**Background**
Survey crews map sites from the air, then look closely at details such as roofs, masts and slopes. They travel by car and on foot, and need a folding quadcopter mapping drone with a stabilised zoom camera that one person can carry and set up.

**Goals**
- Carry the crews' 18x zoom camera block: body 45 x 58 x 38 mm, 114 g.
- Point it from the horizon to straight down, and at least 120° to either side, at 100°/s or more. Hold it steady while the aircraft tilts and turns.
- Hover for 33 minutes with the camera aboard.
- Give total thrust of at least twice the take-off weight, for gusts.
- Be ready to fly within 10 minutes of opening the case, with hand tools.

**Constraints**
- Packed without propellers, it fits a case 340 x 340 x 320 mm inside.
- Take-off mass is at most 3.5 kg.
- The camera can turn through its whole range while the aircraft stands on level ground.
- The satellite antenna with compass (46 mm across, 21 g) sits at least 100 mm above all motor windings and motor leads.
- It survives a 5 g landing on all feet, and a landing in which one foot takes the whole weight while sliding on rough ground.
- The battery charges on the crews' six-cell lithium-ion chargers, 21.6 V nominal, with XT90 plugs.
- The radios match the crews' ground sets: 2.4 GHz control, 915 MHz telemetry, 5.8 GHz video.
- It flies in dry weather, 0 to 35 °C.
- 300 are built a year by a small drone workshop. It has no carbon-fibre sheet or tube to cut, though finished carbon items may be bought, and no part may need its own mould.

**Design reasoning**

## What the flight and the landing ask

I budget 2,710 g at take-off, or 26.6 N. A first sum of the pieces comes nearer 3,050 g, so I use that for strength.

- **Hover:** 6.65 N per rotor. A 381 mm propeller needs 32 W of ideal power for that, 130 W for four. At about 42% overall efficiency, plus the electronics, that is 325 W.
- **Full thrust:** 18.3 N per rotor, 73 N in all.
- **5 g landing:** 3.05 x 9.81 x 5 = 150 N, or 37 N per leg.
- **One foot, sliding:** 30 N upward and, at a friction of 0.7, 21 N sideways.

## Getting a 640 mm diagonal into a 340 mm case

| Choice | Taken | Rejected, and why |
|---|---|---|
| Arms | Four fold the same way round, like a pinwheel | Fixed: 453 between motors + 42 of motor = 495 mm square. Paired along two sides: pivots are 158 apart and arms reach 232, so they collide at one level |
| Battery | 18 cells, 6S3P, 194 Wh | 12 cells: about 290 g lighter, but only some 26 minutes; 60 A against 65 A at full thrust |
| Antenna | Folding mast | On the deck: only 2 mm above the motor windings |
| Camera mount | Three direct-drive axes | Two axes: the aircraft's yaw shakes a zoomed picture. Geared servos: backlash does the same |
| Arm tube | Phenolic laminate, about 18 g | Aluminium of the same section: about ten times stiffer, but twice the mass |

The arms pivot 112 mm from the centre and swing 122°. At 135° they would lie parallel to the plates' sides, but each motor would run into a plate corner. Folded, the aircraft measures 297 x 303 mm. Neighbouring propellers clear each other by 72 mm.

## An arm that folds but does not work loose

Two 2 mm plates stand 16 mm apart. Each 15 mm square arm lies between them on 0.5 mm bearing pads and turns on a steel sleeve. An M3 bolt, 32 mm from the pivot, runs in arc slots whose ends are the stops. It clamps the arm to the upper plate. When the arm opens, the bolt's collar snaps into a sprung clip, which holds it until the bolt is tight.

The one-foot landing is the arm's worst case. At the bolt hole the moment is 30 x 0.170 + 21 x 0.273 = 10.8 N m. The 1 mm wall has a section modulus of 197 mm³ there, so the stress is 55 MPa with the bonded insert ignored. That is about half of what the laminate bears in bending, but the hole's edge sees about 2.5 times as much, some 140 MPa. So the arm relies on the insert, and the share that its bond carries has to be worked out before release. Full thrust lifts the tip by about 2.6 mm, taking a modulus of 7 GPa. That softness comes with the light tube and stays open: the arm's natural frequency must be compared with the rotor's speeds, and the tube stiffened if they meet.

## Legs long enough for the camera

The camera's farthest corner swings 67 mm from the roll axis. I put that axis 77 mm above the ground, which leaves 10 mm.

The legs are bought 5 mm carbon rods. A phenolic rod of that size would buckle at about 10 N, and a 5 g landing puts 37 N on each leg. Each leg hinges in a clevis under the motor. A dog-point screw locks it, bearing about 7.2 mm from the pivot: 21 x 250 / 7.2 = 730 N.

## Torque at each axis

| Axis | Needs | Has |
|---|---|---|
| Rotor, 4 | 0.15 N m in hover, 0.40 at full thrust (16 A at 380 rpm/V) | 0.22 lasting, 0.50 peak |
| Gimbal yaw | About 560 g at 44 mm, to 120°/s in 0.1 s: 0.023 N m | 0.04 lasting, 0.06 peak |
| Gimbal roll, pitch | Camera balanced on the pitch axis, and together with the pitch joint on the roll axis; 1 mm off balance costs 0.003 to 0.004 N m | The same |

All three gimbal joints are alike. Each has two 686 bearings, 9.5 mm between centres, preloaded through a lapped spacer. A 5 g sideways jolt puts about 250 N on the yaw joint's lower bearing, rather more than half its static rating.

The gimbal stands on twelve rubber balls. These rest on four discs hung from posts under the battery tray, so they work in compression. If a ball tears, the board still cannot drop past its disc.

## What each piece is made of at 300 a year

Nothing has a mould. Flat laminate pieces share one routing process, and fittings come from bar or plate.

| Pieces | Material | Process, and what it asks |
|---|---|---|
| Main plates, deck and frame, tray, controller plate, damper board and discs, slide pads, clips | Phenolic laminate | Routed; rounded inside corners |
| Arm tube | Phenolic laminate | Sawn; upright holes in one set-up, so that motor and pivot stay parallel |
| Arm inserts, leg brackets, mast foot and knuckle, gimbal arms, joint housings | 6061-T6 | Milled; grooves open to the cutter |
| Leg sockets, bells, propeller clamps, lens ring, battery posts, antenna seat | 6061-T6 | Turned, then milled or drilled where needed |
| Pivot sleeves, joint shafts, bearing spacers | Stainless 303 | Turned; spacers lapped |
| Joint collars, gimbal posts | Brass C360 | Turned from hexagon bar |
| Camera and control box shells | 6063-T6 | Extruded and sawn; constant section but for holes and one window |
| Their end plates, camera side, joint covers | 5052-H32 | Laser-cut, countersunk |
| Gimbal cable covers | PA12 | Sintered |
| Battery pad, controller pad | EPDM rubber, foam | Cut from sheet |
| Power, driver and control boards | FR4 | Reflowed |

Bought: motors, propellers, speed and flight controllers, pack, radios, antennas, arming button, zoom block, inertial sensor, window glass, magnets, rods, rubber feet, standoffs, bearings, dampers, plugs, cable bushes, strap and fasteners.

## Power and wires through moving joints

The pack gives 90 A, against 82 A with every drive at its peak. The XT90 plug is the only isolator. A board on the lower plate feeds four 30 A speed controllers and makes 12 V and 5 V.

Three motor leads run inside each arm and enter through a rubber bush beside the pivot. The gimbal's supply and video leads pass through its hollow shafts and covered grooves in its arms. A pin and a screw stop each joint short of a full turn, which protects them.

## Building it and opening it again

1. Build each arm complete with motor, leg and leads.
2. Fit boards, posts and speed controllers to the lower plate, then set the arms on their sleeves and plug them in.
3. Add the upper plate with clips, mast and control box, then the pivot screws, clamp bolts and deck, and after those the antenna on its mast.
4. Wire the gimbal link by link on the bench, and cover its joints last.
5. Hang the tray and gimbal; slide in the pack from the front; fit the propellers.

The gimbal comes off at four screws and one plug. To pack, take off the propellers, fold the arms, then the legs, then the mast. With the arms open, folding legs would meet the gimbal's dampers.

## Check against the brief

One change named below, the lighter pieces, is still missing from the model that follows. It holds up the model's release.

| Target | Verdict |
|---|---|
| Camera carried and held steady | Block fits; steadiness to be tested |
| Horizon to straight down; 120° each side; 100°/s | Met, in a tilt too: ±150° pitch, ±150° yaw, 120°/s. If the pitch travel ended at 90°, straight down would be lost while the nose is raised. The flight controller is set to tilt the aircraft 35° at most, so the pitch needs 90 + 35 = 125°. The joint is the same as the yaw's, and the camera's supply lead twists over 28 mm there, against 22 mm at the yaw |
| 33 minutes' hover | At risk: 33 at 2,710 g, but about 28 at 3,050 g. I count it as missed until one is weighed and its hover timed. For 33 minutes, at least 340 g must come off the 3,050 g, and more if the 42% efficiency proves too hopeful; where has to be worked out piece by piece, and thinner plates or arms would cost stiffness |
| Thrust twice the weight | Met for gusts on a charged pack, less as it empties: 2.4 times at 3,050 g, but only briefly, as it asks 0.40 N m of motors that give 0.22 lastingly. Whether twice is left at 18 V, with the pack nearly empty, isn't shown; the motor's and propeller's curves must settle it before release |
| Ready in 10 minutes | To be tested: four clamp bolts, four leg screws, eight propeller screws, one thumb screw |
| Case 340 x 340 x 320 | Met: 297 x 303 x 273 |
| At most 3.5 kg | Met on both estimates |
| Camera free on the ground | Met, by 10 mm on level ground |
| Antenna 100 mm up | Met: 115 above the windings, 131 above the leads |
| Landings | Not shown for the arms, whose bonded inserts must relieve the bolt holes; legs, their locks and the plates round the pivots to be tested |
| Chargers and radios | Met: 6S, XT90, all three bands |
| Dry weather, 0 to 35 °C | Motors and gimbal are unsealed, which dry use allows; heat to be tested. At 0 °C the pack gives less charge and voltage: hover time and thrust there are still to be calculated from the cells' cold curves |
| 300 a year, no moulds, no carbon sheet or tube cut | Met; the two extrusions need a die each |

The weak spots are mass and the soft laminate arms. The flight controller also has only 3 mm to sway up to the deck, and 3.5 mm down to the power board's parts; the stiffness of its damping balls must show whether it touches in a 5 g landing, and if so it needs stiffer balls.

design.py (build123d, millimetres) builds the pieces and their assembly, and ends with product, the parts list, where each made piece names the folder of its shop programs. Part 1 of 3:

FILE: design.py
"""Folding carbon quadcopter with a zoom camera on a three-axis gimbal. The nose looks toward -y."""
import math

from build123d import *


# ---------------------------------------------------------------- screws
CLEAR = {2: 2.2, 2.5: 2.7, 3: 3.2}          # close clearance holes
PITCH = {2: 0.4, 2.5: 0.45, 3: 0.5, 4: 0.7, 5: 0.8}
SMALL_THREAD = 5                            # depth of the M2 threads in shells and housings
SUNK = 2.24                                 # a countersunk head, in screw diameters

# ---------------------------------------------------------------- airframe
CORNERS = (45, 135, 225, 315)               # arms: rear right, rear left, front left, front right
SIDES = (0, 90, 180, 270)
ROTOR_R, PIVOT_R = 320, 112
REACH = ROTOR_R - PIVOT_R
FOLD, LOCK_R, SLOT = 122, 32, 3.4           # each arm swings anticlockwise; its clamp bolt runs in an arc slot
TUBE, TUBE_WALL = 15, 1
PLATE, THIN_PLATE, PAD = 2, 1.5, 0.5
GAP = TUBE + 2 * PAD
Z_ARM = 272.5
Z_FLOOR = Z_ARM - GAP / 2                   # top of the lower plate
Z_LOWER, Z_UPPER = Z_FLOOR - PLATE, Z_FLOOR + GAP
Z_TOP = Z_UPPER + PLATE
ROUTED_R = 1.1                              # inside corners of routed windows
PLATE_EDGE = [(100, 4), (120, 80), (120, 102), (113, 103), (103, 113), (102, 120), (80, 120), (13, 103), (9, 109)]
BAY_EDGE = [(57, 28), (60, 48)]
CORNER_WINDOW = [(95, 65), (102, 65), (105.5, 78), (103, 78)]
SPACER_R, SPACER_D, POST_THREAD = 85, 6, 7
SPARE_HOLES = [(6.5, SPACER_R), (6, 105)]
SLEEVE_D, SLEEVE_BORE, SLEEVE_CLEAR, RUNNING = 5, 3.1, 5.2, 0.04
SLEEVE_LENGTH = GAP - 0.4                   # short of the upper plate, which gives to the root's real thickness
PAD_W, PAD_END = 13, 6.5
CLIP_LEAVES, CLAMP_COLLAR_D, LOCK_WASHER_T = 2, 6, 0.45
CLIP_T = CLIP_LEAVES * THIN_PLATE           # the clamp bolt's collar is as high as the clip that grips it
CLIP_SCREWS = [(13.5, -11.3), (27, -11.3)]
CLIP_BACK = [(26.8, -8.3), (9.5, -8.3), (9.5, -15.3), (32, -15.3), (39, -10.5)]
CLIP_TIP = [(5.6, 1), (6.6, 6), (4.4, 6.5)]             # of one jaw, from the bolt's centre
CLIP_THROAT = [(3.2, 0), (2.3, -9.5)]                   # jaws long enough to spring in laminate
CLIP_NOSES = [(2.65, 1.5), (-2.85, 1.5)]                # outer and inner; they follow the slot's curve

DECK_SCREW, DECK_SIDE, DECK_STRAIGHT, DECK_LOBE, DECK_EYE = 61, 60.5, 27, 6, 11
DECK_WINDOWS = [[(12.5, 24.5), (16, 24.5), (34, 41), (16, 44), (12.5, 38)],
                [(23, 51.5), (36, 44.5), (48, 55.5), (26.5, 55.5)],
                [(2, 45.5), (15.5, 50), (15.5, 54.5), (2, 48.5)]]
FRAME_T, FRAME_SIDE, FRAME_LOBE_AT, FRAME_LOBE, FRAME_PIN = 3, 64, 65, 7, 66
DECK_POST_D, DECK_POST = 5.5, 15
Z_DECK = Z_TOP + FRAME_T + DECK_POST

# ---------------------------------------------------------------- arm, measured from its pivot
TUBE_FROM, TUBE_TO, CAP = -10, REACH + 21, 3
INSERT = TUBE - 2 * TUBE_WALL - 0.2         # both inserts, with their bond line
ROOT_TO, TIP_FROM, BOLT_THREAD, GLUE_TRAP = 42, REACH - 18, 7, 2.1
WAY_H, WAY_DEPTH = 8, 3.4                   # the leads' way past the inserts, which their plugs pass one by one
WIRE_SLOT, WIRE_SLOTS, WIRE_BUSH = 20, (15, REACH - 1), 0.8
WIRE_SLOTS_H = (9, WAY_H)                   # a rubber bush lines the slot at the root
WAY_FROM, WAY_TO = WIRE_SLOTS[0] - WIRE_SLOT / 2, TUBE_TO - 5
MOTOR_HOLES, MOTOR_HOLES_ACROSS, MOTOR_RELIEF = 25, 19, 9   # standard M3 motor base, 25 x 19

# ---------------------------------------------------------------- leg, measured from its pivot
LEG_X, Z_LEG, LEG_FOLD, LEG_D = REACH - 6, 250, 90, 5
BRACKET_W, BRACKET_TOP, BRACKET_FLANGE = 13, Z_ARM - TUBE / 2 - Z_LEG, 3
BRACKET_IN, BRACKET_WALL, BRACKET_OUT, BRACKET_BOTTOM = -11.5, 14, 23, -6.5
BRACKET_KNEE, BRACKET_TOE, RECESS_D, RECESS = 7, -7, 10, 0.5
BRACKET_SCREWS = [(REACH - LEG_X + s * MOTOR_HOLES / 2, 0) for s in (-1, 1)]
SOCKET_R, SOCKET_BALL, SOCKET_FLANK = 8.65, 8.5, (-1.5, -4)      # the head, inside the bracket
SOCKET_T, SOCKET_NECK, SOCKET_NOSE, SOCKET_END, SOCKET_SEAT = 7, (5.5, -7), 3.3, -19, -6.5
FORK, FORK_R, FORK_RELIEF, HEAD_BORE = SOCKET_T + 0.1, 2.05, 3, 6
FORK_CORNERS = [(SOCKET_R - 1.25, s * (FORK / 2 - 1.25)) for s in (-1, 1)]       # drilled out, so that the socket's edges pass
LEG_PIN, LEG_PLAY, DRILL_POINT = 4, 0.02, 118
LOCK_D, LOCK_LENGTH, DOG_D, DOG_TIP_D, DOG_LENGTH = 5, 8, 3.5, 3, 2.5       # ISO 4028 M5 x 8; its dog enters one of two holes in the socket
LOCK_TIP = BRACKET_WALL - LOCK_LENGTH       # locked, the screw is flush with the wall
LEG_SEATS = (0, 87)                         # folded, each leg is locked short of its stop, so that its foot passes under the next leg
FOOT_D, FOOT_H, FOOT_SOLE, FOOT_GRIP = 7.5, 13, 2.5, 0.3
LEG_LENGTH = Z_LEG + SOCKET_SEAT - FOOT_SOLE
BOND, ROD_BOND = 0.05, 0.1                  # room for adhesive on the diameter: machined seats, and drilled ones for the rods

# ---------------------------------------------------------------- rotor
MOTOR_D, MOTOR_H, MOTOR_SHAFT, MOTOR_STUB = 42, 26.5, 4, 7
STATOR_D, STATOR_H, STATOR_Z, SLOTS, POLES = 35, 8, 9.5, 12, 14
MOTOR_BEARINGS = (1.5, 17)
Z_MOTOR = Z_ARM + TUBE / 2
HUB_L, HUB_W, HUB_T, HUB_BORE, HUB_SCREWS = 22, 19, 4, 4.05, 12      # standard hub: 4 mm bore, two M3 screws 12 apart
CLAMP_D, CLAMP_T, CLAMP_BORE, CLAMP_EDGE = 21, 3.5, 4.1, 0.7        # it keeps its screws' tips 1 clear of the motor's bearing tube
PROPELLER_D = 381
# Radius; leading edge y, z; trailing edge y, z; thickness; thickness of the edges (pitch 5.5 inch); the edges are blunt
BLADE = [(HUB_L / 2, HUB_W / 2, 2, -HUB_W / 2, 2, HUB_T, HUB_T), (18, 9, 2.4, -9.5, 1.4, 3.9, 2.6), (26, 9.5, 3.4, -11, -0.2, 3.6, 1.4),
         (35, 12, 5.3, -16.5, -3.8, 3.3, 0.9), (45, 13.5, 6.3, -20, -5.6, 3, 0.8), (58, 14, 6.3, -21, -5.7, 2.8, 0.8), (76, 14, 5.7, -21, -4.3, 2.5, 0.8),
         (100, 13, 5, -19, -2.2, 2.2, 0.8), (125, 11.5, 4.6, -16, -0.3, 1.9, 0.8), (150, 9, 4.3, -13, 1, 1.6, 0.8),
         (170, 6.5, 4.1, -10, 1.9, 1.4, 0.8), (183, 3.5, 3.9, -8, 2.5, 1.2, 0.8), (PROPELLER_D / 2, -1, 3.5, -5, 3, 1, 0.8)]
AEROFOIL = [(0, 0), (0.1, 0.7), (0.3, 1), (0.55, 0.85), (0.8, 0.45), (1, 0)]   # share of the chord, share of the thickness
PROPELLER_ANGLES = (-8, 13, 8, -4)

# ---------------------------------------------------------------- mast, measured from its hinge
KNUCKLE_T, KNUCKLE_R, KNUCKLE_TOP, KNUCKLE_SEAT, KNUCKLE_BORE = 7, 4, 18, 5, 3.1
MAST_LOCK, HEEL = 9, 12.5                   # the knob's tip enters the knuckle's heel, behind the hinge
MAST_BASE_T, MAST_LUG, MAST_LUG_W, MAST_LUG_R, MAST_SCREWS = 3, 7, 18, 3, 27
MAST_X, MAST_Y, MAST_FOLD, MAST_D = -78, -(MAST_SCREWS + MAST_LOCK) / 2, 90, 4
Z_MAST = Z_TOP + MAST_BASE_T + KNUCKLE_R
MAST_H, SEAT_D, SEAT_T, SEAT_NECK, SEAT_H, SEAT_DEPTH = 125.5, 24, 1.5, 6.5, 13, 10
MAST_LENGTH = MAST_H - SEAT_H + SEAT_DEPTH - KNUCKLE_SEAT
ANTENNA_D, ANTENNA_BASE, ANTENNA_DOME, ANTENNA_FLAT, ANTENNA_BOSS = 46, 4.5, 6.5, 26, 5

# ---------------------------------------------------------------- battery and tray
GIMBAL_Y, POST_X, POST_Y = -8, 47, 53       # gimbal mount: M3 posts, 106 fore and aft
POSTS = [(sx * POST_X, GIMBAL_Y + sy * POST_Y) for sy in (-1, 1) for sx in (-1, 1)]
BATTERY_POST_D, BATTERY_POST = 6, 62
Z_TRAY = Z_LOWER - BATTERY_POST - PLATE
TRAY_EDGE = [(25, -53), (45, -59), (53, -59), (53, -45), (50, -35), (50, 37), (53, 45), (53, 59), (35, 67)]    # from the middle of the posts
TRAY_WINDOWS = [[(5, -43), (26, -43), (26, -10), (5, -10)], [(5, 27), (26, 27), (26, 55), (5, 55)]]
PACK, PACK_X, PACK_Y, PACK_PAD = (72, 111, 56), 6, -4, 1.5
GUIDE_D, GUIDE_H, GUIDE_SPAN, GUIDE_PLAY = 5.5, 10, 80, 0.25        # two guides on the pack's left and a stop behind it
GUIDES = [(PACK_X - (PACK[0] + GUIDE_D) / 2 - GUIDE_PLAY, PACK_Y + s * GUIDE_SPAN / 2) for s in (-1, 1)] + [(PACK_X, PACK_Y + (PACK[1] + GUIDE_D) / 2)]
CELL_D, CELL_L, CELL_PITCH, CELL_ROWS, CELL_LAYERS = 18.2, 65, 18.3, 6, 3
Z_PACK = Z_TRAY + PLATE + PACK_PAD + PACK[2] / 2
STRAP_W, STRAP_T, STRAP_SLOT = 20, 1.2, 3
STRAP_SLOTS = [(PACK_X + s * (PACK[0] + STRAP_T) / 2, PACK_Y) for s in (-1, 1)]
CABLE_HOLE, CABLE_HOLE_D, GROMMET_BORE = (-41, -32), 13, 10         # the gimbal's harness passes with its plugs on
COUPLER, COUPLER_AT, COUPLER_H, COUPLER_UNDER, COUPLER_GRIP = (7, 11), (-42, -20), 17, 4, 8     # six-way Micro-Fit panel socket in the tray

POWER_BOARD, POWER_EAR, POWER_HOLES, POWER_SPACER, BOARD_T = 64, (-56, -17), 45, 3, 1.6
Z_POWER = Z_FLOOR + POWER_SPACER
XT90, XT90_AT, XT90_PINS, XT90_HOLE, WIRE_HOLE = (10.2, 20.9), (-50, 6), 10.9, 6, 2.15      # a finger's room from the pack and the posts
XT90_SOCKET, XT90_GRIP = 21, 12
PLUG_PRESS = 0.04
# Two more screws, beside the battery's socket, take the force of plugging.
POWER_SCREWS = [(sx * POWER_HOLES / 2, sy * POWER_HOLES / 2) for sx in (-1, 1) for sy in (-1, 1)] + [(XT90_AT[0] + 1, XT90_AT[1] + s * 18) for s in (-1, 1)]
ESC, ESC_AT = (45, 22, 7), (8, 68)
BULLET_D, BULLET_PIN, BULLET_SLEEVE_D, BULLET_SLEEVE, BULLET_PITCH = 2, 6, 3.3, 8, 4
ESC_PAD, ESC_PAD_PITCH = (-16, 28.5), 7.8   # the rear controller's plus, its minus beside it; the others a quarter turn on
# Sockets on the boards: x, y, and the way that the mouth looks, in degrees from +x.
POWER_SOCKETS = {"flight controller": (-6, -28.4, 270), "control box": (28, -8, 0), "video link": (8, 28.4, 90)}
CONTROL_SOCKETS = {"supply": (-16.5, -10.7, 180), "command": (-17, -1.3, 180), "video out": (-17, 7.2, 180), "bus": (16.5, -9.8, 0), "video in": (17, -0.2, 0)}
DRIVER_SOCKETS = {"in": (10.3, 3, 0), "out": (12, -4.9, 180)}
PHASE_PADS, PHASE_PITCH = -15.7, 1.27
CONTROLLER_DAMPERS, CONTROLLER_GAP, DAMPER_NECK = (76, 96), 14, 7
Z_CONTROLLER_PLATE = Z_FLOOR + CONTROLLER_GAP
CONTROLLER_EDGE = [(48, 18), (22, 20), (22, 26), (46, 44), (46, 53), (35, 56), (15, 29)]
CONTROLLER, CONTROLLER_PAD = (32.5, 45.5, 15.5), 1.5    # it can sway 3 up to the deck, and 3.5 down to the power board's parts
RECEIVER, TELEMETRY, RADIO_X = (18, 32, 10), (20, 32, 8), 35
VIDEO_LINK, VIDEO_LINK_Y, VIDEO_JACK = (44, 24, 9), 68, (16, 7)     # the jack's x, and its length
SMA_D, SMA_PITCH, SMA_HOLE, SMA_AF, SMA_NUT, SMA_BARREL, SMA_DEPTH = 6.35, 0.706, 6.5, 8, 2, 11, 5       # SMA, 1/4-36
STUB_D, STUB, LONG_STUB = 8, 28, 48
STUBS_AT = [(-26, 86), (86, 26)]            # telemetry and receiver: their antennas point down, outside the screening plates
BUTTON_AT = (-22, 76)
BOX, BOX_WALL, BOX_PORT, BOX_FLANGE, BOX_FLANGE_T = (41, 48, 19), 1.3, 3, 8, 1.5
BOX_X, BOX_SCREWS, BOX_SLOT, BOX_WINDOW, END_PLATE = 92.5, 56, 1.8, (34, 6), 2
BOX_Y = BOX_SCREWS / 2

# ---------------------------------------------------------------- gimbal
Z_DAMPER_BOARD, DAMPER_GAP, DISC_D, BALL_R = 187, 10, 41, 13.5
BALLS = (0, 120, 240)
STUD_RELIEF = (2.3, 2)                      # diameter and width
Z_DISC = Z_DAMPER_BOARD - DAMPER_GAP - PLATE
GIMBAL_POST, GIMBAL_POST_AF, GIMBAL_STUD, POST_CLEAR = Z_TRAY - Z_DISC - PLATE, 6, 8, 10
DAMPER_HUB_D, DAMPER_ARM_W, LIGHTENING_D = 52, 22, 5
# One joint, along z from the bell's face
JOINT_D, BELL_H, HOUSING_FROM, HOUSING_TO, COVER_T = 40, 14.5, 15.5, 28.5, 2
JOINT_H = HOUSING_TO + COVER_T
BELL_FLOOR, BELL_BORE, BELL_STEP_D, BELL_SCREWS = 3.5, 36, 34, 22
TUBE_D, TUBE_TIP, TUBE_SHOULDER_D, TUBE_SHOULDER = 16, 4.5, 18.5, 10.5     # the stator's coils clear the bell's floor by 0.8
JOINT_STATOR_H, JOINT_ROTOR_H = 5, 6
BELL_STEP = TUBE_SHOULDER - (JOINT_STATOR_H + JOINT_ROTOR_H) / 2       # it seats the magnet ring level with the stator
BEARING_BORE, BEARING_D, BEARING_W, BEARING_LAND = 6, 13, 5, 11.4       # 686
WEB_TO, POCKET_D, COVER_SCREWS, BOSS_R = 19, 36.6, 34, 2.6
JOINT_BEARINGS = (TUBE_TIP, WEB_TO - BEARING_W)
BEARING_SEAT = BEARING_D - 0.01             # a light press, M7
PRELOAD_OFFSET = 0.08                       # end play and give of the pair; all of it is drawn in the upper bearing
JOINT_INNER_RINGS = (JOINT_BEARINGS[0], JOINT_BEARINGS[1] - PRELOAD_OFFSET)
BEARING_SPACER, SPACER_BORE = WEB_TO - TUBE_TIP - 2 * BEARING_W - PRELOAD_OFFSET, 6.1
Z_DRIVER, DRIVER_T, DRIVER_D, DRIVER_EYE, DRIVER_SCREW_R, DRIVER_POST_D = 20.5, 1, 35.4, 12.6, 12.5, 5
NOTCH_AT, NOTCH_D = COVER_SCREWS / 2 + 0.6, 2 * BOSS_R + 2.2
PHASE_HOLE_R, PHASE_HOLE_D, INLET_Z, INLET_D = 12.5, 6, 23.5, 5
BUSH_BORE, EYE_BUSH, INLET_BUSH = 4, 1, 2.2         # a nylon bush lines each arm's eye, and stands proud of both edges of each inlet
STOP_PIN_R, STOP_Z, STOP_PIN, STOP_PRESS = 16.4, 12.3, 2.5, 0.02
STOP_TIP = BELL_STEP + JOINT_ROTOR_H + 0.5  # the pin ends clear of the magnet ring
SHAFT_HEAD_D, SHAFT_HEAD, SHAFT_SEAT_D, SHAFT_PRESS, SHAFT_BORE, SHAFT_END, FINE_PITCH = 10, 1, 8, 0.03, 3.6, 23, 0.5
JOURNAL_D = BEARING_BORE - 0.01             # g6: it slides through the inner rings, which the collar then clamps
LINER_D, LINER_BORE = 3.5, 3                # the cables twist in a nylon tube that lines the shaft
SHAFT_RELIEF = (5.3, WEB_TO - 0.7, WEB_TO + 0.5)
COLLAR_AF, COLLAR_D, COLLAR_NOSE, MAGNET_SEAT = 10, 8, 0.5, 2
MAGNET_D, MAGNET_H = 12, 4                  # the angle sensor reads this ring from the side
LUG_TO, LUG_TOP, LUG_SCREWS = 29, 20.5, [(25, -5.25), (25, 5.25)]
# Both arms: from the bell's face to the next joint's face, down to that joint's axis, inner and outer bend.
LINK_W, LINK_HUB_D, LINK_HUB_T, LINK_IN, LINK_OUT = 17, 33, 5, 17, 24
PILOT_D, PILOT_DEPTH, LAP_CLEAR, LAP_GAP = SHAFT_HEAD_D + 0.1, SHAFT_HEAD + 0.2, 0.3, 0.1
GROOVE_W, GROOVE_DEPTH, GROOVE_CUTTER, FORK_LENGTH, LINK_EYE = 4, 2.8, 20, 20, INLET_D
LINK_COVER_W, LINK_COVER_T = 9, 1           # a strip shuts the groove, from the eye to the fork
Z_YAW, Z_CAMERA = Z_DAMPER_BOARD - JOINT_H, 77
YAW_ARM, SIDE_ARM = (50, Z_YAW - Z_CAMERA, 26, 32), (18, 69, 15, 20)
YAW_RANGE, ROLL_RANGE, PITCH_RANGE, CAMERA_DIP = 150, 85, 150, 12      # straight down is 90 of pitch; the rest makes up for the aircraft's tilt
# Camera, from where the pitch axis crosses the lens's axis; its weight is centred on the pitch axis.
CAMERA, CAMERA_WALL, CAMERA_R, CAMERA_CORNER, CAMERA_PORTS = 57, 1.6, 2.5, 7.5, 50
CAMERA_FRONT, CAMERA_LENGTH = -37.5, 80
CAMERA_MIDDLE = CAMERA_FRONT + CAMERA_LENGTH / 2
FLUTE_W, FLUTE_DEPTH, FLUTE_PITCH = 0.8, 0.4, 1.8
TOP_FLUTES, SIDE_FLUTES = [(-22.5, 3), (0, 7), (22.5, 3)], [(-17, 6), (17, 6)]      # each band's middle, and its number of flutes
SIDE_T = 2                                  # the side plate keeps the tips of its screws in the pitch bell clear of the coils
SIDE_H, SIDE_SCREWS, SIDE_WINDOW, SIDE_WINDOW_R = 49, (70, 43), (54, 30), 4
ZOOM_BLOCK, ZOOM_FRONT, ZOOM_BARREL_D = (45, 58, 38), CAMERA_FRONT + 14, 32
LENS_RING_D, LENS_STEP, LENS_NOSE_D, LENS_RING, LENS_SPIGOT, LENS_MOUTH = 44, 4, 41, 9, 38, 38
GLASS_D, GLASS_T, GLASS_SEAT, LENS_CLEAR = 36, 1.5, 4, 33


# ================================================================ outlines
def mirrored(half):
    """A whole outline from its right half."""
    return half + [(-x, y) for x, y in reversed(half)]


def quartered(quarter):
    """A whole outline from its first quarter."""
    return mirrored([(x, -y) for x, y in reversed(quarter)] + quarter)


def outline(points, radius=0, plane=Plane.XY):
    """A polygon with all its corners rounded."""
    if sum(a[0] * b[1] - b[0] * a[1] for a, b in zip(points, points[1:] + points[:1])) < 0:
        points = points[::-1]
    with BuildSketch() as sketch:
        Polygon(*points, align=None)
        if radius:
            fillet(sketch.vertices(), radius)
    return plane * sketch.sketch


def section(points):
    """The half section of a turned piece, as (radius, z)."""
    return outline(points, plane=Plane.XZ)


def polar(radius, angle):
    return radius * math.cos(math.radians(angle)), radius * math.sin(math.radians(angle))


def lobed_square(side, lobe_at, lobe):
    """The deck's outline: straight in the middle of each side, and swept out to a round lobe at each corner."""
    slope = (lobe_at + lobe - side) / (lobe_at - DECK_STRAIGHT)
    tip = (side - slope * DECK_STRAIGHT) / (1 - slope)
    with BuildSketch() as sketch:
        Polygon(*quartered([(side, DECK_STRAIGHT), (tip, tip), (DECK_STRAIGHT, side)]), align=None)
        fillet([v for v in sketch.vertices() if abs(abs(v.X) - abs(v.Y)) < 0.01], lobe)
        fillet([v for v in sketch.vertices() if abs(min(abs(v.X), abs(v.Y)) - DECK_STRAIGHT) < 0.01], 10)
    return sketch.sketch


def bay_opening():
    return outline(quartered(BAY_EDGE + [(y, x) for x, y in reversed(BAY_EDGE)]), 4)


def main_outline():
    """What both main plates share: the waisted edge, pivots, spacer holes, and arc slots whose ends stop the clamp bolts."""
    short = math.degrees((SLOT - 3) / 2 / LOCK_R)
    with BuildLine() as track:
        CenterArc((0, 0), LOCK_R, short, FOLD - 2 * short)
    with BuildSketch() as sketch:
        add(outline(quartered(PLATE_EDGE), 2))
        with PolarLocations(PIVOT_R, 4, CORNERS[0]):
            SlotArc(track.edge(), SLOT, mode=Mode.SUBTRACT)
            Circle(CLEAR[3] / 2, mode=Mode.SUBTRACT)
        with PolarLocations(SPACER_R, 4):
            Circle(CLEAR[3] / 2, mode=Mode.SUBTRACT)
        with Locations(*[(sx * x, sy * y) for x, y in SPARE_HOLES for sx in (-1, 1) for sy in (-1, 1)]):
            Circle(CLEAR[3] / 2, mode=Mode.SUBTRACT)
    return sketch.sketch


# ================================================================ airframe
def make_upper_plate():
    with BuildPart() as plate:
        with BuildSketch():
            add(main_outline())
            add(bay_opening(), mode=Mode.SUBTRACT)
            with PolarLocations(0, 4):
                add(outline(CORNER_WINDOW, ROUTED_R), mode=Mode.SUBTRACT)
            with PolarLocations(PIVOT_R, 4, CORNERS[0]), Locations(*CLIP_SCREWS):
                Circle(CLEAR[3] / 2, mode=Mode.SUBTRACT)
            with GridLocations(2 * DECK_SCREW, 2 * DECK_SCREW, 2, 2):
                Circle(CLEAR[3] / 2, mode=Mode.SUBTRACT)
            with Locations((-SPACER_R, -MAST_SCREWS), (SPACER_R, BOX_SCREWS)):
                Circle(CLEAR[3] / 2, mode=Mode.SUBTRACT)
        extrude(amount=PLATE)
    return plate.part


def make_lower_plate():
    with BuildPart() as plate:
        with BuildSketch():
            add(main_outline())
            RectangleRounded(32, 32, 5, mode=Mode.SUBTRACT)
            with GridLocations(0, 86, 1, 2):
                RectangleRounded(50, 16, 5, mode=Mode.SUBTRACT)
            with Locations(*POSTS, *POWER_SCREWS):
                Circle(CLEAR[3] / 2, mode=Mode.SUBTRACT)
            with GridLocations(*CONTROLLER_DAMPERS, 2, 2):
                Circle(DAMPER_NECK / 2, mode=Mode.SUBTRACT)
            with Locations(XT90_AT):
                RectangleRounded(XT90[0] + 2, XT90[1] + 2, 2, mode=Mode.SUBTRACT)
            with Locations(*STUBS_AT):
                Circle(SMA_HOLE / 2, mode=Mode.SUBTRACT)
            with Locations(CABLE_HOLE):
                Circle(CABLE_HOLE_D / 2, mode=Mode.SUBTRACT)
        extrude(amount=PLATE)
    return plate.part


def make_deck():
    with BuildPart() as deck:
        with BuildSketch():
            add(lobed_square(DECK_SIDE, DECK_SCREW, DECK_LOBE))
            add(outline([polar(DECK_EYE, 45 * k) for k in range(8)], 2), mode=Mode.SUBTRACT)
            for window in DECK_WINDOWS:
                with PolarLocations(0, 4):
                    add(outline(window, ROUTED_R), mode=Mode.SUBTRACT)
                    add(outline([(-x, y) for x, y in window], ROUTED_R), mode=Mode.SUBTRACT)
            with GridLocations(2 * DECK_SCREW, 2 * DECK_SCREW, 2, 2):
                Circle(CLEAR[3] / 2, mode=Mode.SUBTRACT)
        extrude(amount=THIN_PLATE)
    return deck.part


def make_deck_frame():
    with BuildPart() as frame:
        with BuildSketch():
            add(lobed_square(FRAME_SIDE, FRAME_LOBE_AT, FRAME_LOBE))
            add(bay_opening(), mode=Mode.SUBTRACT)
            with GridLocations(2 * DECK_SCREW, 2 * DECK_SCREW, 2, 2):
                Circle(CLEAR[3] / 2, mode=Mode.SUBTRACT)
            with GridLocations(2 * FRAME_PIN, 2 * FRAME_PIN, 2, 2):
                Circle(1, mode=Mode.SUBTRACT)
        extrude(amount=FRAME_T)
    return frame.part


def make_tray():
    with BuildPart() as tray:
        with BuildSketch():
            with Locations((0, GIMBAL_Y)):
                add(outline(mirrored(TRAY_EDGE), 4))
                for window in TRAY_WINDOWS:
                    add(outline(window, 4), mode=Mode.SUBTRACT)
                    add(outline([(-x, y) for x, y in window], 4), mode=Mode.SUBTRACT)
            with Locations(*POSTS, *GUIDES):
                Circle(CLEAR[3] / 2, mode=Mode.SUBTRACT)
            with Locations(*STRAP_SLOTS):
                SlotCenterToCenter(STRAP_W, STRAP_SLOT, rotation=90, mode=Mode.SUBTRACT)
            with Locations(COUPLER_AT):
                RectangleRounded(COUPLER[0] + 0.2, COUPLER[1] + 0.2, ROUTED_R, mode=Mode.SUBTRACT)
        extrude(amount=PLATE)
    return tray.part


def make_controller_plate():
    with BuildPart() as plate:
        with BuildSketch():
            add(outline(quartered(CONTROLLER_EDGE), 2))
            with GridLocations(*CONTROLLER_DAMPERS, 2, 2):
                Circle(DAMPER_NECK / 2, mode=Mode.SUBTRACT)
        extrude(amount=PLATE)
    return plate.part


def make_soft_pad(length, width, thickness):
    with BuildPart() as pad:
        with BuildSketch():
            RectangleRounded(length, width, 4)
        extrude(amount=thickness)
    return pad.part


def make_battery_pad():
    return make_soft_pad(PACK[0] - 10, PACK[1] - 10, PACK_PAD)


def make_controller_pad():
    return make_soft_pad(CONTROLLER[0] - 2, CONTROLLER[1] - 2, CONTROLLER_PAD)


def tapped_depth(thread, size=3):
    """How deep a blind hole is drilled under its thread."""
    return thread + 5 * PITCH[size]


def make_battery_post():
    """A round post, tapped M3 at both ends."""
    with BuildPart() as post:
        Cylinder(BATTERY_POST_D / 2, BATTERY_POST, align=(Align.CENTER, Align.CENTER, Align.MIN))
        chamfer(post.edges().filter_by(GeomType.CIRCLE), 0.3)
        for end in (Plane.XY.offset(BATTERY_POST), -Plane.XY):
            with Locations(end):
                add(blind_hole(3, POST_THREAD), mode=Mode.SUBTRACT)
    return post.part


def blind_hole(size, thread):
    """A tapped hole down from z = 0: the thread at its major diameter, then the tap drill and its point."""
    core, depth = (size - PITCH[size]) / 2, tapped_depth(thread, size)
    with BuildPart() as hole:
        revolve(section([(0, 0), (size / 2, 0), (size / 2, -thread), (core, -thread), (core, -depth), (0, -depth - point_length(2 * core))]))
    return hole.part


def point_length(diameter):
    return diameter / 2 / math.tan(math.radians(DRILL_POINT / 2))


def make_pivot_sleeve():
    """The arm turns on it. The pivot's locknut and disc spring press the plates onto the pads with 250 N, a drag of 0.45 N m, which holds a slack arm against its weight."""
    with BuildPart() as sleeve:
        Cylinder((SLEEVE_D - RUNNING) / 2, SLEEVE_LENGTH, align=(Align.CENTER, Align.CENTER, Align.MIN))
        chamfer(sleeve.edges().filter_by(GeomType.CIRCLE), 0.3)
        Hole(SLEEVE_BORE / 2)
    return sleeve.part


def make_slide_pad():
    """A shim of bearing laminate, bonded above and below each arm's root: the thrust bearing between tube and plates."""
    with BuildPart() as pad:
        with BuildSketch():
            with Locations((LOCK_R / 2, 0)):
                SlotOverall(LOCK_R + 2 * PAD_END, PAD_W)
            Circle((SLEEVE_D + 0.3) / 2, mode=Mode.SUBTRACT)
            with Locations((LOCK_R, 0)):
                Circle(SLOT / 2, mode=Mode.SUBTRACT)
        extrude(amount=PAD)
    return pad.part


def make_arm_clip():
    """One leaf of the fork at the slot's open end. The clamp bolt's collar snaps in past the noses, which keep the arm open until the bolt is tight; the bolt clamps the plate, and never the jaws."""
    outer, inner = CLIP_NOSES
    jaws = CLIP_TIP + [outer] + mirrored(CLIP_THROAT) + [inner] + mirrored(CLIP_TIP)[len(CLIP_TIP):]
    with BuildPart() as clip:
        with BuildSketch() as sketch:
            add(outline(CLIP_BACK + [(LOCK_R + x, y) for x, y in jaws]))
            corner = lambda x, y: sketch.vertices().sort_by_distance((x, y, 0))[0]
            fillet([corner(*at) for at in CLIP_BACK[1:]], 3.4)
            fillet([corner(*CLIP_BACK[0])] + [corner(LOCK_R + x, y) for x, y in mirrored(CLIP_THROAT) + mirrored(CLIP_TIP[:1])], 1.8)
            fillet([corner(LOCK_R + x, y) for x, y in mirrored(CLIP_TIP[1:]) + CLIP_NOSES], 0.5)
            with Locations(*CLIP_SCREWS):
                Circle(CLEAR[3] / 2, mode=Mode.SUBTRACT)
        extrude(amount=THIN_PLATE)
    return clip.part


# ================================================================ arm and leg
def make_arm_tube():
    with BuildPart() as tube:
        with BuildSketch(Plane.YZ.offset(TUBE_FROM)):
            RectangleRounded(TUBE, TUBE, TUBE_WALL)
            Rectangle(TUBE - 2 * TUBE_WALL, TUBE - 2 * TUBE_WALL, mode=Mode.SUBTRACT)
        extrude(amount=TUBE_TO - TUBE_FROM)
        Hole(SLEEVE_CLEAR / 2)
        with Locations((LOCK_R, 0), (REACH - MOTOR_HOLES / 2, 0), (REACH + MOTOR_HOLES / 2, 0)):
            Hole(CLEAR[3] / 2)
        with Locations((REACH, 0)):
            Hole(MOTOR_RELIEF / 2)
        with BuildSketch(Plane.XZ):
            for x, height in zip(WIRE_SLOTS, WIRE_SLOTS_H):
                with Locations((x, 0)):
                    SlotOverall(WIRE_SLOT, height)
        extrude(amount=-TUBE, mode=Mode.SUBTRACT)
    return tube.part


def make_wire_bush():
    """It guards the motor's leads where they bend over the tube's wall as the arm folds; z = 0 is the tube's face."""
    with BuildPart() as bush:
        for grown, height in ((0, -TUBE_WALL), (2, WIRE_BUSH)):
            with BuildSketch():
                SlotOverall(WIRE_SLOT + grown, WIRE_SLOTS_H[0] + grown)
                SlotOverall(WIRE_SLOT - 2 * WIRE_BUSH, WIRE_SLOTS_H[0] - 2 * WIRE_BUSH, mode=Mode.SUBTRACT)
            extrude(amount=height)
    return bush.part


def insert_channels(start, end):
    """A channel in each side of an insert: the leads' way, and its twin, which lightens it."""
    with BuildPart() as channels:
        with BuildSketch(Plane.XZ.offset(INSERT / 2), -Plane.XZ.offset(-INSERT / 2)):
            with Locations(((start + end) / 2, 0)):
                SlotOverall(end - start, WAY_H)
        extrude(amount=-WAY_DEPTH)
    return channels.part


def make_root_insert():
    """Bonded into the tube: it turns on the sleeve and takes the clamp bolt; the wires pass in its side."""
    with BuildPart() as insert:
        with BuildSketch(Plane.YZ.offset(TUBE_FROM)):
            Rectangle(INSERT, INSERT)
        extrude(amount=ROOT_TO - TUBE_FROM)
        chamfer(insert.edges().filter_by(Axis.Y).group_by(Axis.X)[-1], 0.5)
        add(insert_channels(WAY_FROM, ROOT_TO + WAY_H), mode=Mode.SUBTRACT)
        Hole(SLEEVE_D / 2)
        with Locations((LOCK_R, 0)):
            Hole(3 / 2)
        with Locations(-Plane.XY.offset(-INSERT / 2)), Locations((LOCK_R, 0)):
            Hole(CLEAR[3] / 2, INSERT - BOLT_THREAD)
    return insert.part


def tip_profile():
    """The tip insert from the side. The notches behind the cap let it seat on the tube's end, and take spare adhesive."""
    with BuildSketch() as side:
        with Locations((TUBE_TO, 0)):
            Rectangle(TUBE_TO - TIP_FROM, INSERT, align=(Align.MAX, Align.CENTER))
            Rectangle(CAP, TUBE, align=(Align.MIN, Align.CENTER))
        chamfer(side.vertices().group_by(Axis.X)[0], 0.5)
        fillet(side.vertices().group_by(Axis.X)[-1], 1)
        with Locations((TUBE_TO - GLUE_TRAP, 0)), GridLocations(0, INSERT, 1, 2):
            Circle(GLUE_TRAP, mode=Mode.SUBTRACT)
    return side.sketch


def make_tip_insert():
    """The arm's end cap. Its plug is bonded into the tube, so that the screws of motor and leg clamp through metal."""
    with BuildPart() as insert:
        extrude(Plane.XZ * tip_profile(), amount=TUBE / 2, both=True)
        with Locations(*[(TUBE_TO, s * (INSERT + TUBE) / 2, 0) for s in (-1, 1)]):
            Box(TUBE_TO, TUBE, TUBE, align=(Align.MAX, Align.CENTER, Align.CENTER), mode=Mode.SUBTRACT)
        add(insert_channels(TIP_FROM - WAY_H, WAY_TO), mode=Mode.SUBTRACT)
        with Locations((REACH, 0)), GridLocations(MOTOR_HOLES, 0, 2, 1):
            Hole(CLEAR[3] / 2)
        with Locations((REACH, 0)):
            Hole(MOTOR_RELIEF / 2)
    return insert.part


def make_leg_bracket():
    """A clevis: the slot's end wall stops the leg when it is down, its roof when it is folded."""
    under = BRACKET_TOP - BRACKET_FLANGE
    side = [(BRACKET_IN, BRACKET_TOP), (BRACKET_IN, BRACKET_KNEE), (BRACKET_TOE, BRACKET_BOTTOM), (BRACKET_WALL, BRACKET_BOTTOM),
            (BRACKET_WALL, under), (BRACKET_OUT, under), (BRACKET_OUT, BRACKET_TOP)]
    with BuildPart() as bracket:
        extrude(outline(side, plane=Plane.XZ), amount=BRACKET_W / 2, both=True)
        across = lambda x, z: bracket.edges().filter_by(Axis.Y).sort_by_distance((x, 0, z))[0]
        fillet([across(BRACKET_IN, BRACKET_KNEE), across(BRACKET_TOE, BRACKET_BOTTOM)], 5)
        fillet([across(BRACKET_WALL, BRACKET_BOTTOM), across(BRACKET_WALL, under)], 1.6)
        with BuildSketch(Plane.XY.offset(SOCKET_R)):
            with Locations((SOCKET_R, 0)):
                RectangleRounded(30, FORK, FORK_R, align=(Align.MAX, Align.CENTER))
            with Locations(*FORK_CORNERS):
                Circle(FORK_RELIEF / 2)
        extrude(amount=BRACKET_BOTTOM - SOCKET_R, mode=Mode.SUBTRACT)
        with Locations(*BRACKET_SCREWS):
            Hole(CLEAR[3] / 2)
        with Locations((*BRACKET_SCREWS[0], under)):
            Cylinder(HEAD_BORE / 2, under - SOCKET_R, align=(Align.CENTER, Align.CENTER, Align.MAX), mode=Mode.SUBTRACT)
        with Locations(Plane.XZ.offset(BRACKET_W / 2), -Plane.XZ.offset(-BRACKET_W / 2)):
            CounterBoreHole(LEG_PIN / 2, RECESS_D / 2, RECESS)
        with Locations(Plane.YZ.offset(BRACKET_WALL)):
            Hole(LOCK_D / 2, BRACKET_WALL)
    return bracket.part


def make_leg_socket():
    """The lock screw's dog bears 7 from the pivot: 21 N sideways at the foot put 730 N on it, and 90 MPa on its hole."""
    bore = LEG_D + ROD_BOND
    dog_hole = revolve(section([(0, 0), (DOG_D / 2, point_length(DOG_D)), (DOG_D / 2, SOCKET_R), (0, SOCKET_R)]))
    with BuildPart() as socket:
        with BuildSketch(Plane.XZ):
            with BuildLine():
                RadiusArc((0, SOCKET_BALL), (SOCKET_BALL, 0), SOCKET_BALL)
                Polyline((SOCKET_BALL, 0), (SOCKET_R, SOCKET_FLANK[0]), (SOCKET_R, SOCKET_FLANK[1]), SOCKET_NECK, (SOCKET_NOSE, SOCKET_END), (bore / 2, SOCKET_END),
                         (bore / 2, SOCKET_SEAT), (0, SOCKET_SEAT + point_length(bore)), (0, SOCKET_BALL))
            make_face()
        revolve()
        Box(3 * SOCKET_R, SOCKET_T, -3 * SOCKET_END, mode=Mode.INTERSECT)
        with Locations(Plane.XZ):
            Hole((LEG_PIN + LEG_PLAY) / 2)
        with Locations(*[Rot(Y=90 - seat) * Pos(Z=LOCK_TIP - point_length(DOG_TIP_D)) for seat in LEG_SEATS]):
            add(dog_hole, mode=Mode.SUBTRACT)
    return socket.part


def make_rod(diameter, length):
    with BuildPart() as rod:
        Cylinder(diameter / 2, length, align=(Align.CENTER, Align.CENTER, Align.MIN))
    return rod.part


def make_foot():
    with BuildPart() as foot:
        revolve(section([(0, 0), (FOOT_D / 2 - 0.2, 0), (FOOT_D / 2, FOOT_H), ((LEG_D - FOOT_GRIP) / 2, FOOT_H), ((LEG_D - FOOT_GRIP - 0.2) / 2, FOOT_SOLE), (0, FOOT_SOLE)]))
        fillet(foot.edges().filter_by(GeomType.CIRCLE).sort_by(Axis.Z)[0], 2)
    return foot.part


# ================================================================ rotor
def blade_lines(row, hand):
    """The upper skin, the middle line and the lower skin of one blade section, from the leading edge back."""
    x, y0, z0, y1, z1, thick, edge = row
    camber = 0.035 * (y0 - y1) * (1 - edge / thick)
    return [[(x, hand * (y0 + s * (y1 - y0)), z0 + s * (z1 - z0) + 4 * camber * s * (1 - s) + side * (edge + full * (thick - edge)) / 2) for s, full in AEROFOIL]
            for side in (1, 0, -1)]


def blade_section(row, hand):
    upper, _, lower = blade_lines(row, hand)
    with BuildLine() as rim:
        Spline(*upper)
        Line(upper[-1], lower[-1])
        Spline(*lower[::-1])
        Line(lower[0], upper[0])
    return Face(rim.wire())


def make_propeller(hand):
    with BuildPart() as blade:
        loft([blade_section(row, hand) for row in BLADE])
    with BuildPart() as propeller:
        Box(HUB_L, HUB_W, HUB_T, align=(Align.CENTER, Align.CENTER, Align.MIN))
        with PolarLocations(0, 2):
            add(blade.part)
        Hole(HUB_BORE / 2)
        with GridLocations(HUB_SCREWS, 0, 2, 1):
            Hole(CLEAR[3] / 2)
    return propeller.part


def make_propeller_clamp():
    with BuildPart() as clamp:
        Cylinder(CLAMP_D / 2, CLAMP_T, align=(Align.CENTER, Align.CENTER, Align.MIN))
        chamfer(clamp.edges().filter_by(GeomType.CIRCLE).sort_by(Axis.Z)[-1], CLAMP_EDGE)
        Hole(CLAMP_BORE / 2)
        with Locations((0, 0, CLAMP_T)), GridLocations(HUB_SCREWS, 0, 2, 1):
            CounterSinkHole(CLEAR[3] / 2, SUNK * 3 / 2, counter_sink_angle=90)
    return clamp.part


def make_motor_base():
    low, high = MOTOR_BEARINGS
    with BuildPart() as base:
        revolve(section([(4.5, 0), (16.5, 0), (20.5, 4), (20.5, 6.5), (19, 6.5), (17.5, 4.5), (7.5, 4.5), (7.5, STATOR_Z), (6, STATOR_Z), (6, high + 4),
                         (4.5, high + 4), (4.5, high), (4, high), (4, low + 4), (4.5, low + 4)]))
        with PolarLocations(18, 6):
            Box(3, 9, 20, mode=Mode.SUBTRACT)
        with Locations(*GridLocations(MOTOR_HOLES, 0, 2, 1), *GridLocations(0, MOTOR_HOLES_ACROSS, 1, 2)):
            Hole(3 / 2)
    return base.part


def make_toothed_core(bore, yoke, diameter, height, tooth):
    with BuildPart() as core:
        with BuildSketch():
            Circle(diameter / 2)
            Circle(diameter / 2 - 1, mode=Mode.SUBTRACT)
            with PolarLocations(diameter / 2, SLOTS, 180 / SLOTS):
                Rectangle(4, 1.8, mode=Mode.SUBTRACT)
            with PolarLocations(diameter / 2 - 0.6, SLOTS):
                Rectangle(diameter / 2 - yoke / 2, tooth, align=(Align.MAX, Align.CENTER))
            Circle(yoke / 2)
            Circle(bore / 2, mode=Mode.SUBTRACT)
        extrude(amount=height)
    return core.part


def make_coils(inner, outer, height, tooth, build, head):
    """A coil on each tooth, and the ring of their links."""
    with BuildPart() as coil:
        with BuildSketch(Plane.YZ.offset(inner)):
            with Locations((0, height / 2)):
                RectangleRounded(tooth + 2 * build, height + 2 * head, build)
                Rectangle(tooth, height, mode=Mode.SUBTRACT)
        extrude(amount=outer - inner)
    with BuildPart() as coils:
        revolve(section([(inner + 0.5, -head + 0.2), (inner + 1.5, -head + 0.2), (inner + 1.5, -0.3), (inner + 0.5, -0.3)]))
        with PolarLocations(0, SLOTS):
            add(coil.part)
    return coils.part


def make_motor_stator():
    return make_toothed_core(12, 17, STATOR_D, STATOR_H, 2)


def make_motor_windings():
    return make_coils(10, 15.8, STATOR_H, 2, 1.5, 2.4)


def make_magnet_ring(diameter, wall, bore, height, magnet_from, magnet_h):
    with BuildPart() as ring:
        with BuildSketch(Plane.XY.offset(magnet_from)):
            Circle(diameter / 2 - wall / 2)
            Circle(bore / 2, mode=Mode.SUBTRACT)
            with PolarLocations(bore / 2, POLES):
                Rectangle(6, 1.5, mode=Mode.SUBTRACT)
        extrude(amount=magnet_h)
        revolve(section([(diameter / 2 - wall, 0), (diameter / 2, 0), (diameter / 2, height), (diameter / 2 - wall, height)]))
    return ring.part


def make_motor_ring():
    return make_magnet_ring(MOTOR_D, 1.3, STATOR_D + 0.6, STATOR_H + 3, 2, STATOR_H)


def make_motor_bell():
    rim, top = STATOR_Z + STATOR_H + 1, MOTOR_BEARINGS[1] + 4
    with BuildPart() as bell:
        revolve(section([(2, top), (2.7, top), (2.7, top + 0.5), (9.5, top + 0.5), (10.5, 23.2), (19, 20), (19, rim), (MOTOR_D / 2, rim), (MOTOR_D / 2, 20.2),
                         (19.6, 21.4), (9.5, 25.3), (9.5, MOTOR_H), (2, MOTOR_H)]))
        with BuildSketch():
            with PolarLocations(0, 6, 30):
                add(outline([(10.8, -3.2), (17.2, -7.4), (19, 0), (17.2, 7.4), (10.8, 3.2)], 1.8))
        extrude(amount=MOTOR_H, mode=Mode.SUBTRACT)
        with GridLocations(HUB_SCREWS, 0, 2, 1):
            Hole(3 / 2)
    return bell.part


def make_motor_shaft():
    r, clip, top = MOTOR_SHAFT / 2, MOTOR_BEARINGS[0], MOTOR_H + MOTOR_STUB
    with BuildPart() as shaft:  # with its circlip
        revolve(section([(0, 0.2), (r, 0.2), (r, clip - 0.6), (2.7, clip - 0.6), (2.7, clip), (r, clip), (r, top - 0.4), (r - 0.4, top), (0, top)]))
    return shaft.part


# ================================================================ mast
def make_mast_foot():
    face = -KNUCKLE_T / 2
    with BuildPart() as foot:
        with BuildSketch(Plane.XY.offset(-KNUCKLE_R)):
            with Locations((face - MAST_LUG, MAST_LOCK / 2)):
                RectangleRounded(MAST_LUG + KNUCKLE_T, MAST_SCREWS + 9, 2, align=(Align.MIN, Align.CENTER))
        extrude(amount=-MAST_BASE_T)
        with BuildSketch(Plane.YZ.offset(face)) as lug:
            with Locations((MAST_LOCK / 2, 0)):
                Rectangle(MAST_LUG_W, 2 * KNUCKLE_R)
            fillet(lug.vertices().group_by(Axis.Y)[-1], MAST_LUG_R)
        extrude(amount=-MAST_LUG)
        with Locations(Plane.YZ):
            Hole(CLEAR[3] / 2)
            with Locations((MAST_LOCK, 0)):
                Hole(3 / 2)
        with Locations((-SPACER_R - MAST_X, MAST_LOCK / 2)), GridLocations(0, MAST_SCREWS, 1, 2):
            Hole(CLEAR[3] / 2)
    return foot.part


def make_mast_knuckle():
    """Its heel stops the mast upright, where the knob pins it; its flank stops it when it lies forward."""
    k = KNUCKLE_R
    with BuildPart() as knuckle:
        with BuildSketch(Plane.YZ) as side:
            Polygon((-k, -k), (HEEL, -k), (HEEL, k), (k, k), (k, KNUCKLE_TOP), (-k, KNUCKLE_TOP), align=None)
            corner = lambda y, z: side.vertices().sort_by_distance((y, z, 0))[0]
            fillet(corner(-k, -k), k + 0.2)
            fillet([corner(HEEL, k), corner(k, k)], 3.2)
            with Locations((0, 0), (MAST_LOCK, 0)):
                Circle(KNUCKLE_BORE / 2, mode=Mode.SUBTRACT)
        extrude(amount=KNUCKLE_T / 2, both=True)
        r = (MAST_D + ROD_BOND) / 2
        revolve(section([(0, KNUCKLE_TOP), (r, KNUCKLE_TOP), (r, KNUCKLE_SEAT), (0, KNUCKLE_SEAT - point_length(2 * r))]), mode=Mode.SUBTRACT)
    return knuckle.part


def make_antenna_seat():
    r = (MAST_D + ROD_BOND) / 2
    with BuildPart() as seat:
        revolve(section([(r, 0), (SEAT_NECK / 2, 0), (SEAT_NECK / 2, SEAT_H - SEAT_T - 1), (SEAT_NECK / 2 + 1, SEAT_H - SEAT_T), (SEAT_D / 2, SEAT_H - SEAT_T), (SEAT_D / 2, SEAT_H),
                         (0, SEAT_H), (0, SEAT_DEPTH + point_length(2 * r)), (r, SEAT_DEPTH)]))
    return seat.part


def make_antenna_base():
    with BuildPart() as base:
        revolve(section([(0, 0), (ANTENNA_D / 2 - 5, 0), (ANTENNA_D / 2 - 1, 2), (ANTENNA_D / 2, ANTENNA_BASE), (0, ANTENNA_BASE)]))
        with Locations((0, 1 - ANTENNA_D / 2)):
            Cylinder(ANTENNA_BOSS / 2, ANTENNA_BASE, align=(Align.CENTER, Align.CENTER, Align.MIN))
    return base.part


def make_antenna_dome():
    with BuildPart() as dome:
        with BuildSketch(Plane.XZ):
            with Locations((ANTENNA_FLAT / 2, 0)):
                Ellipse((ANTENNA_D - ANTENNA_FLAT) / 2, ANTENNA_DOME)
            Rectangle(ANTENNA_FLAT, 2 * ANTENNA_DOME)
            Rectangle(ANTENNA_D, ANTENNA_D, align=Align.MIN, mode=Mode.INTERSECT)
        revolve()
    return dome.part


# ================================================================ battery and avionics
def make_pack_wrap():
    with BuildPart() as wrap:
        Box(*PACK)
        fillet(wrap.edges(), 3)
        with BuildSketch(Plane.YZ):
            RectangleRounded(PACK[1] - 0.9, PACK[2] - 0.8, CELL_D / 2)
        extrude(amount=CELL_L / 2 + 1, both=True, mode=Mode.SUBTRACT)
        with BuildSketch(Plane.XZ):
            Ellipse(26.5, 15)
        extrude(amount=PACK[1], both=True, mode=Mode.SUBTRACT)
    return wrap.part


def make_pack_cells():
    """Six in series, three in parallel, welded to nickel strips."""
    with BuildPart() as cells:
        with BuildSketch(Plane.YZ):
            with GridLocations(CELL_PITCH, CELL_PITCH, CELL_ROWS, CELL_LAYERS):
                Circle(CELL_D / 2)
        extrude(amount=CELL_L / 2, both=True)
        for side, starts in ((1, (0, 2, 4)), (-1, (1, 3))):
            with Locations(*[(side * (CELL_L / 2 + 0.1), (k + 1 - CELL_ROWS / 2) * CELL_PITCH, 0) for k in starts]):
                Box(0.2, CELL_PITCH + 8, 2 * CELL_PITCH + 8)
    return cells.part


def make_pack_tape():
    with BuildPart() as tape:
        with BuildSketch(Plane.YZ.offset(-7)):
            RectangleRounded(PACK[1] - 0.9, PACK[2] - 0.8, CELL_D / 2 + 0.2)
            RectangleRounded(PACK[1] - 1.3, PACK[2] - 1.2, CELL_D / 2, mode=Mode.SUBTRACT)
        extrude(amount=22)
    return tape.part

def make_strap():
    height = PACK[2] + PACK_PAD + PLATE
    with BuildPart() as strap:
        with BuildSketch(Plane.XZ):
            with Locations((0, (PACK[2] - height) / 2)):
                RectangleRounded(PACK[0] + 2 * STRAP_T, height + 2 * STRAP_T, STRAP_T + 0.9)
                RectangleRounded(PACK[0], height, 0.9, mode=Mode.SUBTRACT)
        extrude(amount=STRAP_W / 2, both=True)
    return strap.part


def make_battery_socket():
    with BuildPart() as socket:  # XT90, soldered under the power board
        Box(*XT90, XT90_SOCKET, align=(Align.CENTER, Align.CENTER, Align.MAX))
        with Locations((0, 0, -XT90_SOCKET)):
            Box(XT90[0] - 2, XT90[1] - 2, XT90_GRIP, align=(Align.CENTER, Align.CENTER, Align.MIN), mode=Mode.SUBTRACT)
    return socket.part


def make_coupler():
    """The gimbal's socket, from its mouth up. A flange lies on the tray, and two sprung ears catch under it."""
    wide, long = COUPLER
    top = COUPLER_UNDER + PLATE
    with BuildPart() as socket:
        with BuildSketch():
            RectangleRounded(wide, long, ROUTED_R)
        extrude(amount=COUPLER_H)
        with Locations((0, 0, top)):
            Box(wide, long + 3, 1.5, align=(Align.CENTER, Align.CENTER, Align.MIN))
        with PolarLocations(0, 2):
            add(extrude(outline([(long / 2, 1.5), (long / 2 + 0.6, COUPLER_UNDER), (long / 2, COUPLER_UNDER)], plane=Plane.YZ), amount=1.5, both=True, mode=Mode.PRIVATE))
        Box(wide - 2, long - 2, COUPLER_GRIP, align=(Align.CENTER, Align.CENTER, Align.MIN), mode=Mode.SUBTRACT)
    return socket.part


def make_plug(size, grip):
    """A grip below z = 0, and a nose that enters the socket above it."""
    with BuildPart() as plug:  # its keying is left out
        Box(*size, grip, align=(Align.CENTER, Align.CENTER, Align.MAX))
        Box(size[0] - 2 + PLUG_PRESS, size[1] - 2 + PLUG_PRESS, grip - 0.2, align=(Align.CENTER, Align.CENTER, Align.MIN))
    return plug.part


def make_case(size, radius=1.5):
    """A bought unit in its case or sleeve, standing on z = 0."""
    with BuildPart() as case:
        Box(*size, align=(Align.CENTER, Align.CENTER, Align.MIN))
        fillet(case.edges().filter_by(Axis.Z), radius + 0.5)
        fillet(case.edges().group_by(Axis.Z)[-1], radius)
    return case.part


def make_speed_controller():
    with BuildPart() as controller:  # with a socket for each of the motor's leads
        add(make_case(ESC, 2))
        with Locations(Plane.YZ.offset(ESC[0] / 2)), Locations((0, ESC[2] / 2)), GridLocations(BULLET_PITCH, 0, 3, 1):
            Hole(BULLET_D / 2, BULLET_PIN + 0.5)
    return controller.part


def make_bullet():
    pin, sleeve = (BULLET_D + PLUG_PRESS) / 2, BULLET_SLEEVE_D / 2
    with BuildPart() as bullet:
        revolve(section([(0, -BULLET_PIN), (pin - 0.4, -BULLET_PIN), (pin, 0.4 - BULLET_PIN), (pin, 0), (sleeve, 0), (sleeve, BULLET_SLEEVE), (0, BULLET_SLEEVE)]))
    return bullet.part


def make_video_link():
    with BuildPart() as link:
        add(make_case(VIDEO_LINK, 1))
        with Locations((VIDEO_JACK[0], 0, VIDEO_LINK[2])):
            Cylinder(SMA_D / 2, VIDEO_JACK[1], align=(Align.CENTER, Align.CENTER, Align.MIN))
    return link.part


def make_antenna_jack():
    """A bulkhead jack with an elbow for its lead; z = 0 is the face that bears on the plate."""
    with BuildPart() as jack:
        with BuildSketch():
            RegularPolygon(SMA_AF / 2, 6, major_radius=False)
        extrude(amount=SMA_NUT)
        Cylinder(SMA_D / 2, SMA_BARREL, align=(Align.CENTER, Align.CENTER, Align.MAX))
        Box(6, 6, 11, align=(Align.CENTER, Align.CENTER, Align.MIN))
    return jack.part


def make_antenna_nut():
    with BuildPart() as nut:
        with BuildSketch():
            RegularPolygon(SMA_AF / 2, 6, major_radius=False)
        extrude(amount=SMA_NUT)
        Hole(SMA_D / 2)
    return nut.part


def make_stub_antenna(length):
    """It hangs from the end of its jack, which is z = 0."""
    with BuildPart() as stub:
        with Locations((0, 0, SMA_DEPTH)):
            Cylinder(STUB_D / 2, length, align=(Align.CENTER, Align.CENTER, Align.MAX))
            fillet(stub.edges().filter_by(GeomType.CIRCLE).sort_by(Axis.Z)[0], 3)
            Hole(SMA_D / 2, SMA_DEPTH)
    return stub.part


def make_arming_button():
    with BuildPart() as button:
        Box(14, 10, 4, align=(Align.CENTER, Align.CENTER, Align.MIN))
        Cylinder(3, 6, align=(Align.CENTER, Align.CENTER, Align.MIN))
    return button.part


def make_damper(gap, diameter):
    """A hollow rubber ball with a neck and a flange at each end; z = 0 is the top of the lower plate."""
    neck, flange = DAMPER_NECK / 2, DAMPER_NECK / 2 + 1.3
    with BuildPart() as damper:
        with BuildSketch(Plane.XZ):
            with BuildLine():
                ThreePointArc((flange, 0), (diameter / 2, gap / 2), (flange, gap))
                Polyline((flange, gap), (neck, gap), (neck, gap + PLATE), (flange, gap + PLATE), (flange - 0.5, gap + PLATE + 1.2), (2, gap + PLATE + 1.2), (2, gap - 1))
                ThreePointArc((2, gap - 1), (diameter / 2 - 1.8, gap / 2), (2, 1))
                Polyline((2, 1), (2, -PLATE - 1.2), (flange - 0.5, -PLATE - 1.2), (flange, -PLATE), (neck, -PLATE), (neck, 0), (flange, 0))
            make_face()
        revolve()
    return damper.part


def make_grommet():
    bore, neck, flange = GROMMET_BORE / 2, CABLE_HOLE_D / 2, CABLE_HOLE_D / 2 + 1.5
    with BuildPart() as grommet:
        revolve(section([(bore, -1.5), (flange, -1.5), (flange, 0), (neck, 0), (neck, PLATE), (flange, PLATE), (flange, PLATE + 1.5), (bore, PLATE + 1.5)]))
    return grommet.part


def power_board_edge():
    half, (x, y) = POWER_BOARD / 2, POWER_EAR
    return [(half, -half), (half, half), (x, half), (x, y), (-half, y), (-half, -half)]


def make_power_board():
    with BuildPart() as board:
        extrude(outline(power_board_edge(), 2), amount=BOARD_T)
        with Locations(*POWER_SCREWS):
            Hole(CLEAR[3] / 2)
        with Locations(XT90_AT), GridLocations(0, XT90_PINS, 1, 2):
            Hole(XT90_HOLE / 2)
        with PolarLocations(0, 4), Locations(ESC_PAD), Locations((0, 0), (ESC_PAD_PITCH, 0)):
            Hole(WIRE_HOLE / 2)
    return board.part


def box_ports():
    return [(sy * (BOX[1] / 2 - BOX_PORT), BOX[2] / 2 + sz * (BOX[2] / 2 - BOX_PORT)) for sy in (-1, 1) for sz in (-1, 1)]


def box_profile():
    """The control box's extrusion: its flanged outside, and its room with the slots for the board."""
    half, high, wall, port = BOX[1] / 2, BOX[2], BOX[1] / 2 - BOX_WALL, 2 * BOX_PORT
    outside = [(half + BOX_FLANGE, 0), (half + BOX_FLANGE, BOX_FLANGE_T), (half, BOX_FLANGE_T), (half, high - 0.6), (half - 0.6, high)]
    room = [(half - port, BOX_WALL), (half - port, port), (wall, port), (wall, port + BOX_SLOT), (wall - 1.5, port + BOX_SLOT), (wall - 1.5, port + BOX_SLOT + BOX_WALL),
            (wall, port + BOX_SLOT + BOX_WALL), (wall, high - port), (half - port, high - port), (half - port, high - BOX_WALL)]
    return mirrored(outside), mirrored(room)


def make_box_shell():
    outside, room = box_profile()
    with BuildPart() as shell:
        extrude(outline(outside, plane=Plane.YZ), amount=BOX[0] / 2, both=True)
        extrude(outline(room, plane=Plane.YZ), amount=BOX[0] / 2, both=True, mode=Mode.SUBTRACT)
        for way in (1, -1):
            with Locations(*[Plane((way * BOX[0] / 2, y, z), z_dir=(way, 0, 0)) for y, z in box_ports()]):
                add(blind_hole(2, SMALL_THREAD), mode=Mode.SUBTRACT)
        with Locations((SPACER_R - BOX_X, 0)), GridLocations(0, BOX_SCREWS, 1, 2):
            Hole(CLEAR[3] / 2)
    return shell.part


def make_box_end():
    with BuildPart() as end:
        with BuildSketch():
            RectangleRounded(BOX[1], BOX[2], 1, align=(Align.CENTER, Align.MIN))
            with Locations((0, 2 * BOX_PORT + BOARD_T)):
                RectangleRounded(*BOX_WINDOW, 1, align=(Align.CENTER, Align.MIN), mode=Mode.SUBTRACT)
        extrude(amount=END_PLATE)
        with Locations(*[(y, z, END_PLATE) for y, z in box_ports()]):
            CounterSinkHole(CLEAR[2] / 2, SUNK, counter_sink_angle=90)
    return end.part


def make_control_board():
    with BuildPart() as board:
        with BuildSketch():
            RectangleRounded(BOX[0] - 0.4, BOX[1] - 2 * BOX_WALL - 0.4, 1)
        extrude(amount=BOARD_T)
    return board.part


# ================================================================ gimbal
def cluster_places():
    """The four damper clusters about the yaw axis, each with its first ball pointing outward."""
    return [Pos(x, y - GIMBAL_Y) * Rot(Z=math.degrees(math.atan2(y - GIMBAL_Y, x))) for x, y in POSTS]
